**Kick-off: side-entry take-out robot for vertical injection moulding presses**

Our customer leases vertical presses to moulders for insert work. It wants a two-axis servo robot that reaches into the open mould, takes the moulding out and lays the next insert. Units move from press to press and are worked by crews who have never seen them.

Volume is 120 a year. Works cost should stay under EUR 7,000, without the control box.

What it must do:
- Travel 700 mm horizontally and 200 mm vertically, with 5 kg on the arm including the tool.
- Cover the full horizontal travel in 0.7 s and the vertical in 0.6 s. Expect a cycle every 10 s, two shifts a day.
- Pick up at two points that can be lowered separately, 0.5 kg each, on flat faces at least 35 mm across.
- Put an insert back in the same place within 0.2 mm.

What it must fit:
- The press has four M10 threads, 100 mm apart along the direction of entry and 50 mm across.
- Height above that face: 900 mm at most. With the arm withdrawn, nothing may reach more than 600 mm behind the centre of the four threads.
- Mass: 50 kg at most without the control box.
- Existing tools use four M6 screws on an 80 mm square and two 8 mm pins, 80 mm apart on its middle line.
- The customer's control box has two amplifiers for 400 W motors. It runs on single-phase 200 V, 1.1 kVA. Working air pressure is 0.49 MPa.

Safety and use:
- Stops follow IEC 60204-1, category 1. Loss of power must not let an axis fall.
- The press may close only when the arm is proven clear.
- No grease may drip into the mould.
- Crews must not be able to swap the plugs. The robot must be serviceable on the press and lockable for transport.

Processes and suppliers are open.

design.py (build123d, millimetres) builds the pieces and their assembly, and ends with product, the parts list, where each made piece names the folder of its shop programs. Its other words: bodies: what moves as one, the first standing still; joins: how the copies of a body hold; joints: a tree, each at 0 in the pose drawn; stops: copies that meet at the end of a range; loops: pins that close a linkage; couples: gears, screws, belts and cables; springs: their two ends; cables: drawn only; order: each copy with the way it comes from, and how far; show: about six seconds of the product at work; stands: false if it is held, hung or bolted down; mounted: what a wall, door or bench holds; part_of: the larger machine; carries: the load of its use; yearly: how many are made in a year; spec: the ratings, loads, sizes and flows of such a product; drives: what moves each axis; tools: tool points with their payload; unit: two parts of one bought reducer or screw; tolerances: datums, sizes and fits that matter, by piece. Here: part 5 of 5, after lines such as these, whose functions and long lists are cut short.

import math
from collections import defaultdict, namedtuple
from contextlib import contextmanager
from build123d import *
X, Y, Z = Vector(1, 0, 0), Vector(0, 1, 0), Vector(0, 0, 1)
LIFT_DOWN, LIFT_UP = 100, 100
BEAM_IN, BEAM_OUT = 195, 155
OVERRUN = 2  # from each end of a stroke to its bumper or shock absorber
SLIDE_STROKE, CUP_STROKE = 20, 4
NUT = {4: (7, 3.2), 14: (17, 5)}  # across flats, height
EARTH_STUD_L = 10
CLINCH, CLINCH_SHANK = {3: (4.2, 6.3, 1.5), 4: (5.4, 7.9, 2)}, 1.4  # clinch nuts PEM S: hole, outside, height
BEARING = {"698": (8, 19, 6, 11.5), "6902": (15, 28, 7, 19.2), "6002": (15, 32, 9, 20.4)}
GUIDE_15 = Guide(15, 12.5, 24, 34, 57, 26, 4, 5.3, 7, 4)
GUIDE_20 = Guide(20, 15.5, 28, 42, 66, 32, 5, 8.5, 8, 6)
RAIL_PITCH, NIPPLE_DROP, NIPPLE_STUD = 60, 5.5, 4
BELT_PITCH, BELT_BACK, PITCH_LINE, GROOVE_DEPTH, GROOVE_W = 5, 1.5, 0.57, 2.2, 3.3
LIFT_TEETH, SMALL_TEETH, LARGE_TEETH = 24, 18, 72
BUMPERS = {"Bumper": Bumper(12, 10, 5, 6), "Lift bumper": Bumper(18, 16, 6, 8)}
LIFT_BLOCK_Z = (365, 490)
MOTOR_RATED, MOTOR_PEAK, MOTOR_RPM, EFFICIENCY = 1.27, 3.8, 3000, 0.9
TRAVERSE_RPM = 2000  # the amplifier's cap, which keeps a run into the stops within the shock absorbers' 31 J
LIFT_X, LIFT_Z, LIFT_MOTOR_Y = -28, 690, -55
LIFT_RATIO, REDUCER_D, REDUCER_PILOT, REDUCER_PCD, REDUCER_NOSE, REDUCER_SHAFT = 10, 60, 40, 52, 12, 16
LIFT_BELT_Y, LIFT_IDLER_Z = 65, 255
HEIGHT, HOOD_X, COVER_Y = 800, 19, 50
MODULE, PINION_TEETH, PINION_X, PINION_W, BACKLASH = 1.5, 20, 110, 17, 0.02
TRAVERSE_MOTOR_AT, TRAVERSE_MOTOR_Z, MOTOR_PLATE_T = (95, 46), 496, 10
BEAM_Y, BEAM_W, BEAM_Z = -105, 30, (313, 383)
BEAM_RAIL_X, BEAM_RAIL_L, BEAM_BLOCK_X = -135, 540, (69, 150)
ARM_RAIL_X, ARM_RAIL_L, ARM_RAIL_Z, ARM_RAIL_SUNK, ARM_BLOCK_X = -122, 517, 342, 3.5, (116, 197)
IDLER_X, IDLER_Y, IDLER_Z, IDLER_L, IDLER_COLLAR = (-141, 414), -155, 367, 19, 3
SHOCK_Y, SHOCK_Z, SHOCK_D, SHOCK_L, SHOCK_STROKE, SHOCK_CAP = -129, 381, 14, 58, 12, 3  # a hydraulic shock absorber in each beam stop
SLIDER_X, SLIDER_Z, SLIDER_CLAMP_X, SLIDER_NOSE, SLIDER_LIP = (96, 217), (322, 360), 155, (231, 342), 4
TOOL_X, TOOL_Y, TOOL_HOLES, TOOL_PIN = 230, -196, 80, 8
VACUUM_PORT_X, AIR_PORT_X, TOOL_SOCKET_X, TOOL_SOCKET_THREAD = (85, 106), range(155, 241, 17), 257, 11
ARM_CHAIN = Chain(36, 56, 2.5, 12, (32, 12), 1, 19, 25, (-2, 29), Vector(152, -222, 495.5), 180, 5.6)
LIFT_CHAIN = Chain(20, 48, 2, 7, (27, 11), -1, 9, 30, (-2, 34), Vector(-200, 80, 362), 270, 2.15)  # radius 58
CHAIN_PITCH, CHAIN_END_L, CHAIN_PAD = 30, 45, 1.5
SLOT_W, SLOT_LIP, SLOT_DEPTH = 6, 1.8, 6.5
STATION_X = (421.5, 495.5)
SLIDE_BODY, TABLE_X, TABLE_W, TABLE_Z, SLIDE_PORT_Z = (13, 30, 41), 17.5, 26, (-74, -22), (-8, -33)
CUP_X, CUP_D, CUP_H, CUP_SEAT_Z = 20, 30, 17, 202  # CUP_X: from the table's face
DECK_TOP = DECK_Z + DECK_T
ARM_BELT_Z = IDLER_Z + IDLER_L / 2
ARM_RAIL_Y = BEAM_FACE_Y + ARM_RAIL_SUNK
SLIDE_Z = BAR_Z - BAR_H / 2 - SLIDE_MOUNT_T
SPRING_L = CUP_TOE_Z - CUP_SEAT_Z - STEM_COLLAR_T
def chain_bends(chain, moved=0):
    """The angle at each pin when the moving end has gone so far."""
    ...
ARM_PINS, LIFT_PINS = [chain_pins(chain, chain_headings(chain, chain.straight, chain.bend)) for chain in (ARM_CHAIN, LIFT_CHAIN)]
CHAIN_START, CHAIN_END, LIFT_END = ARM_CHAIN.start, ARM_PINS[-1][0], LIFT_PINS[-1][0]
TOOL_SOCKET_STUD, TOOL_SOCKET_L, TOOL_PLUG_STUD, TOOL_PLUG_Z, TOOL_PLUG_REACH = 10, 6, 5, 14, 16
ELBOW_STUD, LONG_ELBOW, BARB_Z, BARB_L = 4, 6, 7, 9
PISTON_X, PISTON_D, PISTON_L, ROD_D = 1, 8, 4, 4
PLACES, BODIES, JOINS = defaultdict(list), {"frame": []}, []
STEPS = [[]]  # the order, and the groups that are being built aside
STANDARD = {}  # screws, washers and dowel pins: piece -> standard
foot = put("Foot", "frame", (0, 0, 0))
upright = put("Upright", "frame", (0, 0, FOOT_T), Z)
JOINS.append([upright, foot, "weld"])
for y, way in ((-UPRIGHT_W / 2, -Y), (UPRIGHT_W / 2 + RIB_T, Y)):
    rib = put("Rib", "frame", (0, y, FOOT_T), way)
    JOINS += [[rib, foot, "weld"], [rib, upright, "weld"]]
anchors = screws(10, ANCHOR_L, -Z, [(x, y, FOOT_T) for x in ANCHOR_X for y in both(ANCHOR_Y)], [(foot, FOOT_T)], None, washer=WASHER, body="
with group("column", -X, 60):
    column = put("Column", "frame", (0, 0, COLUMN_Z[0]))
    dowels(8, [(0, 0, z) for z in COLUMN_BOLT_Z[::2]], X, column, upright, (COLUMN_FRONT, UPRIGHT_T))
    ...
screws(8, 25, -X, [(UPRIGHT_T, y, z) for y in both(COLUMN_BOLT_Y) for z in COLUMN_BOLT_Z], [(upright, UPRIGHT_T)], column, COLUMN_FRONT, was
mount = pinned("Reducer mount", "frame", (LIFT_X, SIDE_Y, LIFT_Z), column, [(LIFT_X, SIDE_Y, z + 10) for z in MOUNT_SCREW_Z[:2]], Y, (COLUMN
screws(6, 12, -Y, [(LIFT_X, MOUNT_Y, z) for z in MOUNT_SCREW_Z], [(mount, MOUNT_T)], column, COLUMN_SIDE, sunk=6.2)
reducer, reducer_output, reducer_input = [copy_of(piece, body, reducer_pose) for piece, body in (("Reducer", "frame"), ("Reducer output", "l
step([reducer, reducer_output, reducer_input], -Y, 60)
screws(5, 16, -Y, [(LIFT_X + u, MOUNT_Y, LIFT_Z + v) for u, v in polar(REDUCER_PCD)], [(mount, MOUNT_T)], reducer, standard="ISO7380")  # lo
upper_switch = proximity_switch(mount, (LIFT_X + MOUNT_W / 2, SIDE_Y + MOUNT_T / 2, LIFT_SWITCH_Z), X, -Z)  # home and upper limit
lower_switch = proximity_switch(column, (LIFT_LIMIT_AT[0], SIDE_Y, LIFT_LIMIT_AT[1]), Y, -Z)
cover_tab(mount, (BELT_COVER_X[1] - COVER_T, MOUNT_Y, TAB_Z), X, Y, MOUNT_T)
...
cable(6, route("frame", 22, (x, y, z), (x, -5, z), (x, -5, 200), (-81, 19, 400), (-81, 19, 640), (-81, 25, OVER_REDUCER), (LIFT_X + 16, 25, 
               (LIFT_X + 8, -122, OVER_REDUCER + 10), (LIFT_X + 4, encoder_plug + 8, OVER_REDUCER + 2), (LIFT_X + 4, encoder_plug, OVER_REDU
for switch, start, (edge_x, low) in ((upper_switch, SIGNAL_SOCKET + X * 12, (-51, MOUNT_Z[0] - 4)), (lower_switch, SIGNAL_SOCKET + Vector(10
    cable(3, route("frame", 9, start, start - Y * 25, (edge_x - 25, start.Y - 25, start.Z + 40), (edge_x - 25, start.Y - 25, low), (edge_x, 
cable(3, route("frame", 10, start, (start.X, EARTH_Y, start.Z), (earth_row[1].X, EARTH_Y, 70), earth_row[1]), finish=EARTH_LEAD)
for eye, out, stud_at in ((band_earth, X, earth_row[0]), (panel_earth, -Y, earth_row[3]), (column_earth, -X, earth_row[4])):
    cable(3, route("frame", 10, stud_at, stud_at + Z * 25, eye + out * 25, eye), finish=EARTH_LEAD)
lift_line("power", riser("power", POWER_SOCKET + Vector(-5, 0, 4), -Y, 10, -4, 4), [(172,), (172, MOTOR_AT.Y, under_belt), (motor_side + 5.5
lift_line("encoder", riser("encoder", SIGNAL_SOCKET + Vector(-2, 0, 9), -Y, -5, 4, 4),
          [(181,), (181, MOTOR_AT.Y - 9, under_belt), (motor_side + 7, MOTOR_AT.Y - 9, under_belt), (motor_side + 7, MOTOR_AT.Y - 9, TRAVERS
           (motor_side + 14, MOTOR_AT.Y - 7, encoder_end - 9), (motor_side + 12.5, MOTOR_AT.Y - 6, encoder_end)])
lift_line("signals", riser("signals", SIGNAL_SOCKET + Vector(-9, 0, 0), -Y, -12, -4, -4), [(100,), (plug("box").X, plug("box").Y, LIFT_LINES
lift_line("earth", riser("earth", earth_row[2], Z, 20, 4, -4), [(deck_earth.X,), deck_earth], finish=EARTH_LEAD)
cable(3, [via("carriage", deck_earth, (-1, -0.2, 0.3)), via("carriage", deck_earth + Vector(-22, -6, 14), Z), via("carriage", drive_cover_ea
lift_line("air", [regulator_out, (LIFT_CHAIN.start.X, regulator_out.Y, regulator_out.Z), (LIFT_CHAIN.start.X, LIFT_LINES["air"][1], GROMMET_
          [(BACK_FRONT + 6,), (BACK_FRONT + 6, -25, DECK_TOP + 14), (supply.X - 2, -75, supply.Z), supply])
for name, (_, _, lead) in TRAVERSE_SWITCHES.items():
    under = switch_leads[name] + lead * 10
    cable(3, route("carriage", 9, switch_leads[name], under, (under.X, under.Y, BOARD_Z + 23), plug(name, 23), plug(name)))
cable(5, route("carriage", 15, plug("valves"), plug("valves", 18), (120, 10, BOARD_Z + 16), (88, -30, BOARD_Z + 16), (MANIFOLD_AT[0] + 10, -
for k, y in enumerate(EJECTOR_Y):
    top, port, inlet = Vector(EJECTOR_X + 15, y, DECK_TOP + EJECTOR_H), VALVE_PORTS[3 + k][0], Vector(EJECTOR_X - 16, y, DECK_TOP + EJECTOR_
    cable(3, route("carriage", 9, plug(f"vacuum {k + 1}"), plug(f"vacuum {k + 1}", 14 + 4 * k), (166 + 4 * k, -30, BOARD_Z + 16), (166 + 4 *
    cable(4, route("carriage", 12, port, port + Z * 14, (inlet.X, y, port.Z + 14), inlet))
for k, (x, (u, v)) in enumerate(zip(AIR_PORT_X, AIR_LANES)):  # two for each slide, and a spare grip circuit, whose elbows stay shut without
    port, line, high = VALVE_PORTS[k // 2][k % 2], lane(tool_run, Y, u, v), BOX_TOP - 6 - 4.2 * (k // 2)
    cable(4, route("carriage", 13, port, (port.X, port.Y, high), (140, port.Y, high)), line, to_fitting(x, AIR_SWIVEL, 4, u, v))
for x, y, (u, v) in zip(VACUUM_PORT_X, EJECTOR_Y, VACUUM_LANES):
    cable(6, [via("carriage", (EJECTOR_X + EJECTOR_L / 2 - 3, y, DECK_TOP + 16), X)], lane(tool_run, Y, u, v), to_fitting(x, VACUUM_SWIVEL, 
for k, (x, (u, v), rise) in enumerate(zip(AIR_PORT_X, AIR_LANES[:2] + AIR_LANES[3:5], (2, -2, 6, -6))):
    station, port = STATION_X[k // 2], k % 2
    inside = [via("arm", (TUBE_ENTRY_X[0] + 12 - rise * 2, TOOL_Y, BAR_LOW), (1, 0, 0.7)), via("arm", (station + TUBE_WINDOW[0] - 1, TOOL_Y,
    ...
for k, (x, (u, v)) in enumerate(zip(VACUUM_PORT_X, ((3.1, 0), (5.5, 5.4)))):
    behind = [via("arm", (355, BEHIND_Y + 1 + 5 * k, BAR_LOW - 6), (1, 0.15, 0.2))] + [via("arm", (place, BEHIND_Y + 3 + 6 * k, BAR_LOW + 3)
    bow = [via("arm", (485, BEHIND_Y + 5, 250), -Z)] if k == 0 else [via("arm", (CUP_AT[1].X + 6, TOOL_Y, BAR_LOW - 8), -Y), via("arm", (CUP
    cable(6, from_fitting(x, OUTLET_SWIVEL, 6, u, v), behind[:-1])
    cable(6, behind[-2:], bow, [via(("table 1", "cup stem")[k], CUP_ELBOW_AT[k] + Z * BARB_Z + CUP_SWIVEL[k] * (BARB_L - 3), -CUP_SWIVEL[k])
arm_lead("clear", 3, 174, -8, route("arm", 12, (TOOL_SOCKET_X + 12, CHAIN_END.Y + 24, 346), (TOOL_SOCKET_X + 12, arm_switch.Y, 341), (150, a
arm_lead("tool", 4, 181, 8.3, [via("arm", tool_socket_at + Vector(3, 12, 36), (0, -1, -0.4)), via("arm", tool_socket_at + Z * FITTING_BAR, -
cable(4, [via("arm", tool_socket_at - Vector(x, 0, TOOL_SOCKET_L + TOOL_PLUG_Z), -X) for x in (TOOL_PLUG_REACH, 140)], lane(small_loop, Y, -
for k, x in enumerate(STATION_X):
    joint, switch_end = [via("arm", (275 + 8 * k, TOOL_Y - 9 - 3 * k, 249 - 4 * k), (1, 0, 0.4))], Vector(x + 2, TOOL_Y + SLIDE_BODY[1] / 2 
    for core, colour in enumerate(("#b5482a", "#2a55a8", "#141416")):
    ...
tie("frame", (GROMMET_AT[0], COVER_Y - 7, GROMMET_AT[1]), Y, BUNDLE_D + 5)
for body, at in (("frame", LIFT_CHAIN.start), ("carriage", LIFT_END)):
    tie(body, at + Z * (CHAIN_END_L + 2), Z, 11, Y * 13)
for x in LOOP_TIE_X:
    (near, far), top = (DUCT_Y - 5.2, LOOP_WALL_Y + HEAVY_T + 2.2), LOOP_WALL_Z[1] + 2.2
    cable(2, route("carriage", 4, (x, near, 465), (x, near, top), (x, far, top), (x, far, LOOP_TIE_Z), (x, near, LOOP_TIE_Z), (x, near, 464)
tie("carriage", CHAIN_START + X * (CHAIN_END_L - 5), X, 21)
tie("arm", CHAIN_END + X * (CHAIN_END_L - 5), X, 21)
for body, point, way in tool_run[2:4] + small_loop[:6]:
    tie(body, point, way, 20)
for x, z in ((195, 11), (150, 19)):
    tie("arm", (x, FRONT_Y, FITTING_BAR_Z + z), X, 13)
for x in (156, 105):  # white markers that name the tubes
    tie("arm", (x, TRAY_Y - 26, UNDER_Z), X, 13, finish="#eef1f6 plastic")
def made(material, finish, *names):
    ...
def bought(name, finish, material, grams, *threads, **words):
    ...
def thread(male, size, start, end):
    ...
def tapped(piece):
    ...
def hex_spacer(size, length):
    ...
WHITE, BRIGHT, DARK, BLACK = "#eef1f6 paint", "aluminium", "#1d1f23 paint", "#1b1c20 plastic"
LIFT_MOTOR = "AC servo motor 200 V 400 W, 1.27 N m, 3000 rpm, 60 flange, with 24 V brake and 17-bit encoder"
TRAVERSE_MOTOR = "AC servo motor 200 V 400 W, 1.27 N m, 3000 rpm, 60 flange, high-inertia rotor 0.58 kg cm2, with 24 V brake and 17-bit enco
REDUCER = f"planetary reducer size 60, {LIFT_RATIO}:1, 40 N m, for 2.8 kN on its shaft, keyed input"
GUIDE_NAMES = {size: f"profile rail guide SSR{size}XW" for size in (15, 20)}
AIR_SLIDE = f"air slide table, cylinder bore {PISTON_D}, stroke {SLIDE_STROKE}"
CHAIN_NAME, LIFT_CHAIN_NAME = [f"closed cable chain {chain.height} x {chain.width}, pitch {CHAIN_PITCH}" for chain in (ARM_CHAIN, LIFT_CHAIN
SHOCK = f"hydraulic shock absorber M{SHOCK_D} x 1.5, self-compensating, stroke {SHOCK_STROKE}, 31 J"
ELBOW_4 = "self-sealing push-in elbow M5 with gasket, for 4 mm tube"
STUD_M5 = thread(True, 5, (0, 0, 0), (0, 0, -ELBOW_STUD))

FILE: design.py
PIECES = {
    **made("mild steel S235", WHITE, "Foot", "Upright", "Rib", "Front end plate", "Rear end plate"),
    **made("steel DC01", WHITE, "Near panel", "Far panel", "Cover band", "Belt cover", "Drive cover", "Drive cover end", "Lower cover", "Valve cover", "Beam cover", "Drip pan", "Connector plate"),
    **made("steel DC01", "zinc steel", "Cover bracket", "Cover tab", "Switch dog", "Arm dog"),
    **made("steel DC01", DARK, "Absorber bracket"),
    **made("mild steel S235", "#c8321e paint", "Transport strap"),
    **made("mild steel S235", "blackened steel", "Belt arm", "Vane", "Limit dog", "Tension plate", "Beam stop"),
    **made("aluminium 5052-H32", BRIGHT, "Chain bracket", "Lift chain bracket", "Loop bracket", "Slide mount"),
    **made("aluminium 6063-T6", BRIGHT, "Column", "Beam", "Tool bar", "Lift idler", "Arm idler"),
    **made("aluminium 6061-T6", BRIGHT, "Reducer mount", "Jack block", "Stop block", "Lift belt plate", "Lift flange", "Small flange", "Back plate", "Stop bar", "Gusset", "Deck", "Deck bar",
           "Carriage clamp", "Belt plate", "Motor plate", "Motor post", "Rail keeper", "Slider", "Arm plate", "Chain tray", "Fitting bar", "Tool plate", "Bar cheek", "Inner cup bracket", "Outer cup bracket"),
    **made("aluminium 6061-T6", "black anodised aluminium", "Idler block", "Large pulley", "Pinion housing"),
    **made("alloy steel 42CrMo4", "blackened steel", "Pinion shaft", "Rack", "Arm axle"),
    **made("steel C45", "blackened steel", "Lift axle"),
    **made("free-cutting steel 11SMnPb30", "blackened steel", "Lift spacer", "Arm spacer", "Pinion spacer", "End washer", "Lift pulley", "Motor pulley"),
    **made("brass C360", "nickel", "Stem bush"),
    **made("stainless steel 303", "stainless steel", "Cup stem"),
    **made("stainless steel 304", "stainless steel", "Cup spring"),
    **made("FR4", "green", "Junction board"),
    **{piece: {"bought": name, "finish": "zinc steel"} for piece, name in STANDARD.items()},
    # A sealed ball bearing is its two rings
    **{f"{part} ring {number}": {"bought": f"BEARING {number}"} for number in BEARING for part in ("Inner", "Outer")},
    **{f"Spacer M{size}x{length}": hex_spacer(size, length) for size, length in ((3, 8), (4, 10), (4, 50), (4, 65))},
    **{f"Clinch nut M{size}": bought(f"knurled clinch nut M{size}", "zinc steel", "steel", 0.5, thread(False, size, (0, 0, -CLINCH_SHANK), (0, 0, height))) for size, (_, _, height) in CLINCH.items()},
    "Edge trim": bought("edge trim clip for 1.2 sheet", "white plastic", "PVC", 1),
    **{f"Grease nipple M{size}": bought(f"grease nipple M{size}, brass", "brass", "brass", grams, thread(True, size, (0, 0, 0), (0, 0, -NIPPLE_STUD))) for size, grams in ((4, 1), (6, 4))},
    "Earth stud": {"bought": f"STUD M4x{EARTH_STUD_L}", "finish": "zinc steel"},
    "Nut M4": {"bought": "ISO4032 M4", "finish": "zinc steel"},
    "Lock nut M14": bought("thin lock nut M14 x 1.5, 17 across flats", "blackened steel", "steel", 4, thread(False, SHOCK_D, (0, 0, 0), (0, 0, NUT[14][1]))),
    "Tool pin": {"bought": f"ISO2338 {TOOL_PIN}x{2 * TOOL_PIN}"},
    "Key 5x5x25": bought("parallel key DIN 6885 A 5 x 5 x 25", "steel", "steel", 4.7),
    "Key 5x5x28": bought("parallel key DIN 6885 A 5 x 5 x 28", "steel", "steel", 5.3),
    "Lift rail": bought(GUIDE_NAMES[15], "steel", "steel", 480),
    "Arm rail": bought(GUIDE_NAMES[15], "steel", "steel", 620),
    "Block 15": bought(GUIDE_NAMES[15], "steel", "steel", 150, *tapped("Block 15")),
    "Beam rail": bought(GUIDE_NAMES[20], "steel", "steel", 1130),
    "Block 20": bought(GUIDE_NAMES[20], "blackened steel", "steel", 250, *tapped("Block 20")),
    "Lift motor": bought(LIFT_MOTOR, DARK, "aluminium", 1400),
    "Lift rotor": bought(LIFT_MOTOR, "steel", "steel", 300),
    "Traverse motor": bought(TRAVERSE_MOTOR, DARK, "aluminium", 1620),
    "Traverse rotor": bought(TRAVERSE_MOTOR, "steel", "steel", 330),
    "Reducer": bought(REDUCER, DARK, "steel", 950, *tapped("Reducer")),
    "Reducer output": bought(REDUCER, "steel", "steel", 300, *tapped("Reducer output")),
    "Reducer input": bought(REDUCER, "steel", "steel", 130),
    "Lift belt": bought("toothed belt HTD 990-5M-25, polyurethane with steel cords", "#d9dadb rubber", "rubber", 120),
    "Drive belt": bought("toothed belt HTD 460-5M-12", "black rubber", "rubber", 20),
    "Arm belt": bought("toothed belt HTD 1200-5M-15, polyurethane with steel cords", "black rubber", "rubber", 85),
    **{piece: bought(f"urethane bumper {d} x {height} with M{size} stud", "#b5502e plastic", "TPU", grams, thread(True, size, (0, 0, 0), (0, 0, -stud))) for (piece, (d, height, size, stud)), grams in zip(BUMPERS.items(), (4, 10))},
    "Shock absorber": bought(SHOCK, "blackened steel", "steel", 55, thread(True, SHOCK_D, (0, 0, -SHOCK_CAP), (0, 0, -SHOCK_CAP - SHOCK_L))),
    "Shock absorber rod": bought(SHOCK, "steel", "steel", 6),
    "Proximity switch": bought("inductive proximity switch 24 V PNP, 4 mm, three wires", BLACK, "PBT", 15),
    "Surge absorber": bought("surge absorber for a 24 V brake", BLACK, "PBT", 10),
    "Power socket": bought("square flange socket with locking bow, 12 poles and earth, 400 V 10 A", "zinc steel", "zinc", 55),
    "Signal socket": bought("round flange socket, keyed, 37 poles, 60 V 3 A", BLACK, "PA6", 40),
    "Tool socket": bought("M8 sensor socket, 5 poles, 30 V 3 A, with M11 x 1 stud", "nickel", "brass", 8, thread(True, TOOL_SOCKET_THREAD, (0, 0, 0), (0, 0, -TOOL_SOCKET_STUD)),
                          {**thread(False, 8, (0, 0, TOOL_SOCKET_L), (0, 0, TOOL_SOCKET_L - TOOL_PLUG_STUD - 2)), "pitch": 1}),

    "Tool plug": bought("angled M8 sensor plug, 5 poles, 30 V 3 A", BLACK, "PBT", 8, {**thread(True, 8, (0, 0, 0), (0, 0, -TOOL_PLUG_STUD)), "pitch": 1}),
    "Panel grommet": bought("split rubber grommet with strain-relief sleeve, for a 26 hole in 1.2 sheet", "black rubber", "rubber", 4),
    "Window grommet": bought("oval rubber grommet for a 28 x 9 window", "black rubber", "rubber", 0.3),
    "Filter regulator": bought("air filter regulator with gauge, set to 0.49 MPa, for 8 mm tube", "light grey plastic", "aluminium", 210, *tapped("Filter regulator")),
    "Valve manifold": bought("manifold with silencer, three 5/2 and two 3/2 solenoid valves 24 V 0.4 W", "light grey plastic", "aluminium", 240),
    "Ejector": bought("vacuum ejector with filter and 24 V PNP vacuum switch", BLACK, "PBT", 40),
    "Elbow 6": bought("push-in elbow M5 for 6 mm tube", "#e8e8e8 plastic", "PBT", 5, STUD_M5),
    "Long elbow": bought("long push-in elbow M5 for 6 mm tube", "#e8e8e8 plastic", "PBT", 6, STUD_M5),
    "Elbow 4": bought(ELBOW_4, BLACK, "PBT", 4, STUD_M5),
    "Release sleeve": bought(ELBOW_4, "#1f78c8 plastic", "acetal (POM)", 0.2),
    "Cup elbow": bought("barbed elbow M5 for 6 mm tube, nickel-plated brass", "nickel", "brass", 5, STUD_M5),
    "Speed controller": bought("speed controller, elbow M5 for 4 mm tube", "#dcdee3 plastic", "PBT", 7, STUD_M5),
    "Chain link": bought(CHAIN_NAME, BLACK, "PA6", 22),
    "Fixed chain end": bought(CHAIN_NAME, BLACK, "PA6", 35),
    "Moving chain end": bought(CHAIN_NAME, BLACK, "PA6", 35),
    "Lift chain link": bought(LIFT_CHAIN_NAME, BLACK, "PA6", 11),
    "Fixed lift chain end": bought(LIFT_CHAIN_NAME, BLACK, "PA6", 17),
    "Moving lift chain end": bought(LIFT_CHAIN_NAME, BLACK, "PA6", 17),
    "Slot nut": bought("slot nut M4 for a 6 mm slot", "zinc steel", "steel", 2, thread(False, 4, (0, 0, -0.6), (0, 0, 0.8 - SLOT_DEPTH))),
    "End cap": bought("end cap for 20 x 40 profile", BLACK, "PA6", 3),
    "Air slide": bought(AIR_SLIDE, BRIGHT, "aluminium", 50, *tapped("Air slide")),
    "Air slide table": bought(AIR_SLIDE, "stainless steel", "stainless steel", 45, *tapped("Air slide table")),
    "Slide switch": bought("solid-state cylinder sensor 24 V PNP, three wires", BLACK, "PBT", 5),
    "Cup adapter": bought("suction cup adapter M5", "nickel", "brass", 4, thread(True, 5, (0, 0, 0), (0, 0, ELBOW_STUD))),
    "Suction cup": bought(f"suction cup {CUP_D}, silicone", "#c8452a rubber", "silicone", 5),
}
for anchor in anchors:
    PIECES[anchor.rpartition("-")[0]]["hosted"] = True


def slide(name, on, moves, at, axis, low, high, **words):
    return {"name": name, "type": "slide", "on": on, "moves": moves, "at": raised(at), "axis": list(axis), "range": [low, high], **words}


def hinge(name, on, at, axis, **words):
    return {"name": name, "type": "hinge", "on": on, "moves": name, "at": raised(at), "axis": list(axis), **words}


LIFT_LEAD = LIFT_TEETH * BELT_PITCH / LIFT_RATIO  # mm a motor turn
PINION_LEAD = math.pi * MODULE * PINION_TEETH
BEAM_LEAD = PINION_LEAD * SMALL_TEETH / LARGE_TEETH
IDLER_LEAD = SMALL_TEETH * BELT_PITCH
SLIDE_PULL, SLIDE_PUSH = [math.floor(0.49 * math.pi * (PISTON_D**2 - rod**2) / 4) for rod in (ROD_D, 0)]  # it lifts on the rod's side


def servo(joint, by, lead, rpm=MOTOR_RPM):
    rated, peak = [round(torque * EFFICIENCY * math.tau * 1000 / lead) for torque in (MOTOR_RATED, MOTOR_PEAK)]
    return {"joint": joint, "by": by, "rated": rated, "peak": peak, "speed": round(lead * rpm / 60), "brake": True}


def chain_hinges(chain, links, first, pins):
    return [hinge(link, on, at, -Y, range=[stop - bend for stop in chain.stops], limp=True) for link, on, (at, _), bend in zip(links, [first] + links, pins, chain_bends(chain))]


def travel(seconds, arm=None, lift=None):
    runs = [run for run in (("traverse", 0.5, ARM_CHAIN, LINKS, arm), ("lift", 1, LIFT_CHAIN, LIFT_LINKS, lift)) if run[-1]]
    marks = {round((2 * CHAIN_PITCH * (chain.straight - straight) - start) / (end - start), 2)
             for _, _, chain, _, (start, end) in runs for k in range(chain.links) for straight in (k, k + 1 - 180 / chain.bend % 1)}
    moves, before = [], 0
    for done in sorted(mark for mark in marks if 0 < mark < 1) + [1]:
        time, move = math.acos(1 - 2 * done) / math.pi, {}
        for joint, share, chain, links, (start, end) in runs:
            moved = start + (end - start) * done
            bends = zip(links, chain_bends(chain, moved), chain_bends(chain))
            move |= {joint: moved * share, **{link: bend - rest for k, (link, bend, rest) in enumerate(bends) if k not in (0, chain.links // 2)}}
        moves.append({"move": {joint: round(value, 2) for joint, value in move.items()}, "seconds": round((time - before) * seconds, 3), "steady": True})
        before = time
    return moves


LIFT_RANGE, BEAM_RANGE = (-LIFT_DOWN - OVERRUN, LIFT_UP + OVERRUN), (-BEAM_IN - OVERRUN, BEAM_OUT + OVERRUN)
WAITING, IN_MOULD = -2 * BEAM_IN, 2 * BEAM_OUT

product = {
    "name": "Side-entry take-out robot for vertical injection moulding machines",
    "yearly": 120,
    "part_of": "vertical injection moulding machine",
    "stands": False,
    "mounted": [foot, *anchors],
    "pieces": PIECES,
    "bodies": BODIES,
    "joins": JOINS,
    "tolerances": {"together": [["Belt arm", "Back plate"]]},
    # The servo slides' ranges end where a bumper or a shock absorber is met; the controller keeps to 200 and 700.
    "joints": [
        slide("lift", "frame", "carriage", (GUIDE_15.rail_h, 0, sum(LIFT_BLOCK_Z) / 2), Z, *LIFT_RANGE),
        slide("traverse", "carriage", "beam", (sum(BEAM_BLOCK_X) / 2, BEAM_Y, BEAM_Z[1] + GUIDE_20.rail_h), X, *BEAM_RANGE),
        slide("arm", "beam", "arm", (SLIDER_CLAMP_X, ARM_RAIL_Y - GUIDE_15.rail_h, ARM_RAIL_Z), X, *BEAM_RANGE),
        hinge("lift pulley", "frame", (LIFT_X, belt_middle, LIFT_Z), Y),
        hinge("lift rotor", "frame", (LIFT_X, LIFT_MOTOR_Y, LIFT_Z), Y),
        hinge("lift idler", "frame", (LIFT_X, belt_middle, LIFT_IDLER_Z), Y),
        hinge("pinion", "carriage", PINION_AT + Z * DECK_TOP, Z),
        hinge("traverse rotor", "carriage", MOTOR_AT + Z * TRAVERSE_MOTOR_Z, Z),
        *[hinge(f"idler {k + 1}", "beam", (x, IDLER_Y, ARM_BELT_Z), Z) for k, x in enumerate(IDLER_X)],
        *[slide(f"table {k + 1}", "arm", f"table {k + 1}", (x + PISTON_X, TOOL_Y, SLIDE_Z - SLIDE_BODY[2]), Z, 0, SLIDE_STROKE) for k, x in enumerate(STATION_X)],
        slide("cup stem", "table 2", "cup stem", CUP_AT[1], Z, 0, CUP_STROKE),
        *[slide(name, "beam", name, face, -inward, 0, SHOCK_STROKE, holds_by=parts) for name, face, inward, *parts in shocks],
        *chain_hinges(ARM_CHAIN, LINKS, "carriage", ARM_PINS),
        *chain_hinges(LIFT_CHAIN, LIFT_LINKS, "frame", LIFT_PINS),
    ],
    "loops": [{"between": [LINKS[-1], "arm"], "at": raised(CHAIN_END), "axis": list(Y)}, {"between": [LIFT_LINKS[-1], "carriage"], "at": raised(LIFT_END), "axis": list(Y)}],
    "couples": [
        {"follows": "lift pulley", "drive": "lift", "ratio": -360 / (LIFT_LEAD * LIFT_RATIO), "between": [lift_pulley, lift_belt_plate], "belt": lift_belt},
        {"follows": "lift rotor", "drive": "lift pulley", "ratio": LIFT_RATIO, "between": [reducer_input, reducer_output], "unit": True},
        {"follows": "lift idler", "drive": "lift pulley", "between": [lift_idler, lift_pulley], "belt": lift_belt},
        {"follows": "pinion", "drive": "traverse", "ratio": 360 / PINION_LEAD, "between": [pinion, rack]},
        {"follows": "traverse rotor", "drive": "pinion", "ratio": LARGE_TEETH / SMALL_TEETH, "between": [motor_pulley, large_pulley], "belt": drive_belt},
        {"follows": "idler 1", "drive": "traverse", "ratio": 360 / IDLER_LEAD, "between": [arm_idlers[0], fixed_belt_plate], "belt": arm_belt},
        {"follows": "idler 2", "drive": "idler 1", "between": [arm_idlers[1], arm_idlers[0]], "belt": arm_belt},
        {"follows": "arm", "drive": "idler 1", "ratio": IDLER_LEAD / 360, "between": [slider, arm_idlers[0]], "belt": arm_belt},
    ],
    "stops": [
        *[{"joint": "lift", "at": end, "between": [bumper, block]} for end, bumper, block in zip(LIFT_RANGE, lift_bumpers, stop_blocks)],
        *[{"joint": "traverse", "at": end, "between": [shock[-1], carriage_clamp]} for end, shock in zip(BEAM_RANGE[::-1], shocks)],
        {"joint": "cup stem", "at": 0, "between": [cup_elbow, bush]},
        {"joint": "cup stem", "at": CUP_STROKE, "between": [holder, bush]},
    ],
    "springs": [{"copy": spring, "from": ["table 2", raised(toe)], "to": ["cup stem", raised(toe - Z * SPRING_L)]}],
    "drives": [
        servo("lift", [lift_motor, lift_rotor], LIFT_LEAD),
        servo("traverse", [traverse_motor, traverse_rotor], BEAM_LEAD, TRAVERSE_RPM),
        *[{"joint": f"table {k + 1}", "by": list(by), "rated": SLIDE_PULL, "peak": SLIDE_PUSH, "speed": 200} for k, by in enumerate(air_slides)],
    ],
    # The arm is rated for 5 kg with its tool. A station of this tool takes a moulding of 0.5 kg: its slide lifts 18 N, its cup holds 56 N.
    "tools": [{"on": tool_bar, "at": raised((sum(STATION_X) / 2, TOOL_Y, BAR_LOW)), "payload_kg": 5}],
    "carries": [{"on": [tool_bar], "newtons": 50}],
    # Supply rails, all from the control box, which also holds the breaker, the two servo amplifiers, the brakes' outputs and the stop circuit:
    #   200 V, 2.8 A rated and 8.4 A peak to each motor, by the power socket and a cable of its own, with earth
    #   24 V, 0.3 A to each brake, in its motor's cable; the lift's surge absorber is on the column, the traverse's in the control box
    #   5 V, 0.2 A to each encoder from its amplifier, by the signal socket
    #   24 V, 0.5 A to the junction board, by the signal socket: five valves, two vacuum switches, traverse home and its two limits, arm clear,
    #   and the tool socket with two slide switches and a spare input; each of the lift's two switches has its own lead to the signal socket
    #   earth from the power socket to a row of studs, and from each to the column, the far panel, the rear cover, or the deck and its cover
    #   air at 0.49 MPa from the regulator to the valves, and from these to the slides and the two ejectors
    # The robot works behind the press's guard. The stop button, the guard switch and the limit switches give a stop of category 1 (IEC 60204-1):
    # the amplifiers brake both axes, the beam within 35 mm, and then the brakes drop and the torque is cut. If the supply fails the brakes drop at once,
    # and stop the beam within 80 mm. A shock absorber takes the traverse's 14 J at its capped speed and full load, and 11 J more from a motor that still pushes. The valves keep their 24 V, so the cups hold on.
    # The lift's amplifier limits the torque to rated while it drives down toward the mould.
    # The press may close only while arm clear and traverse home are both on. All switches are PNP, so a broken or earthed lead reads off.
    # Each electric cable has several cores under one sheath, and is drawn as one
    "cables": CABLES,
    "order": STEPS[0],
    "show": [
        *travel(0.9, (0, WAITING), (0, LIFT_UP)),
        {"move": {"table 1": SLIDE_STROKE, "table 2": SLIDE_STROKE}, "seconds": 0.3},
        *travel(1.3, (WAITING, IN_MOULD)),
        *travel(0.9, lift=(LIFT_UP, -LIFT_DOWN)),
        {"move": {"table 1": 0, "table 2": 0}, "seconds": 0.3},
        {"move": {"cup stem": CUP_STROKE}, "seconds": 0.2},
        {"move": {"cup stem": 0}, "seconds": 0.1},
        *travel(0.7, lift=(-LIFT_DOWN, LIFT_UP / 2)),
        *travel(0.9, (IN_MOULD, 0), (LIFT_UP / 2, 0)),
    ],
    "spec": {"grams": 42400, "size": [None, None, HEIGHT + RAISED.Z], "volts": 200, "watts": 1100,
             "flows": [{"of": "air", "bar": 0.8, "in": raised(at - Z * 11), "out": raised(elbow + Z * BARB_Z + swivel * (BARB_L - 2)), "bore": 2} for at, elbow, swivel in zip(CUP_AT, CUP_ELBOW_AT, CUP_SWIVEL)]},
}
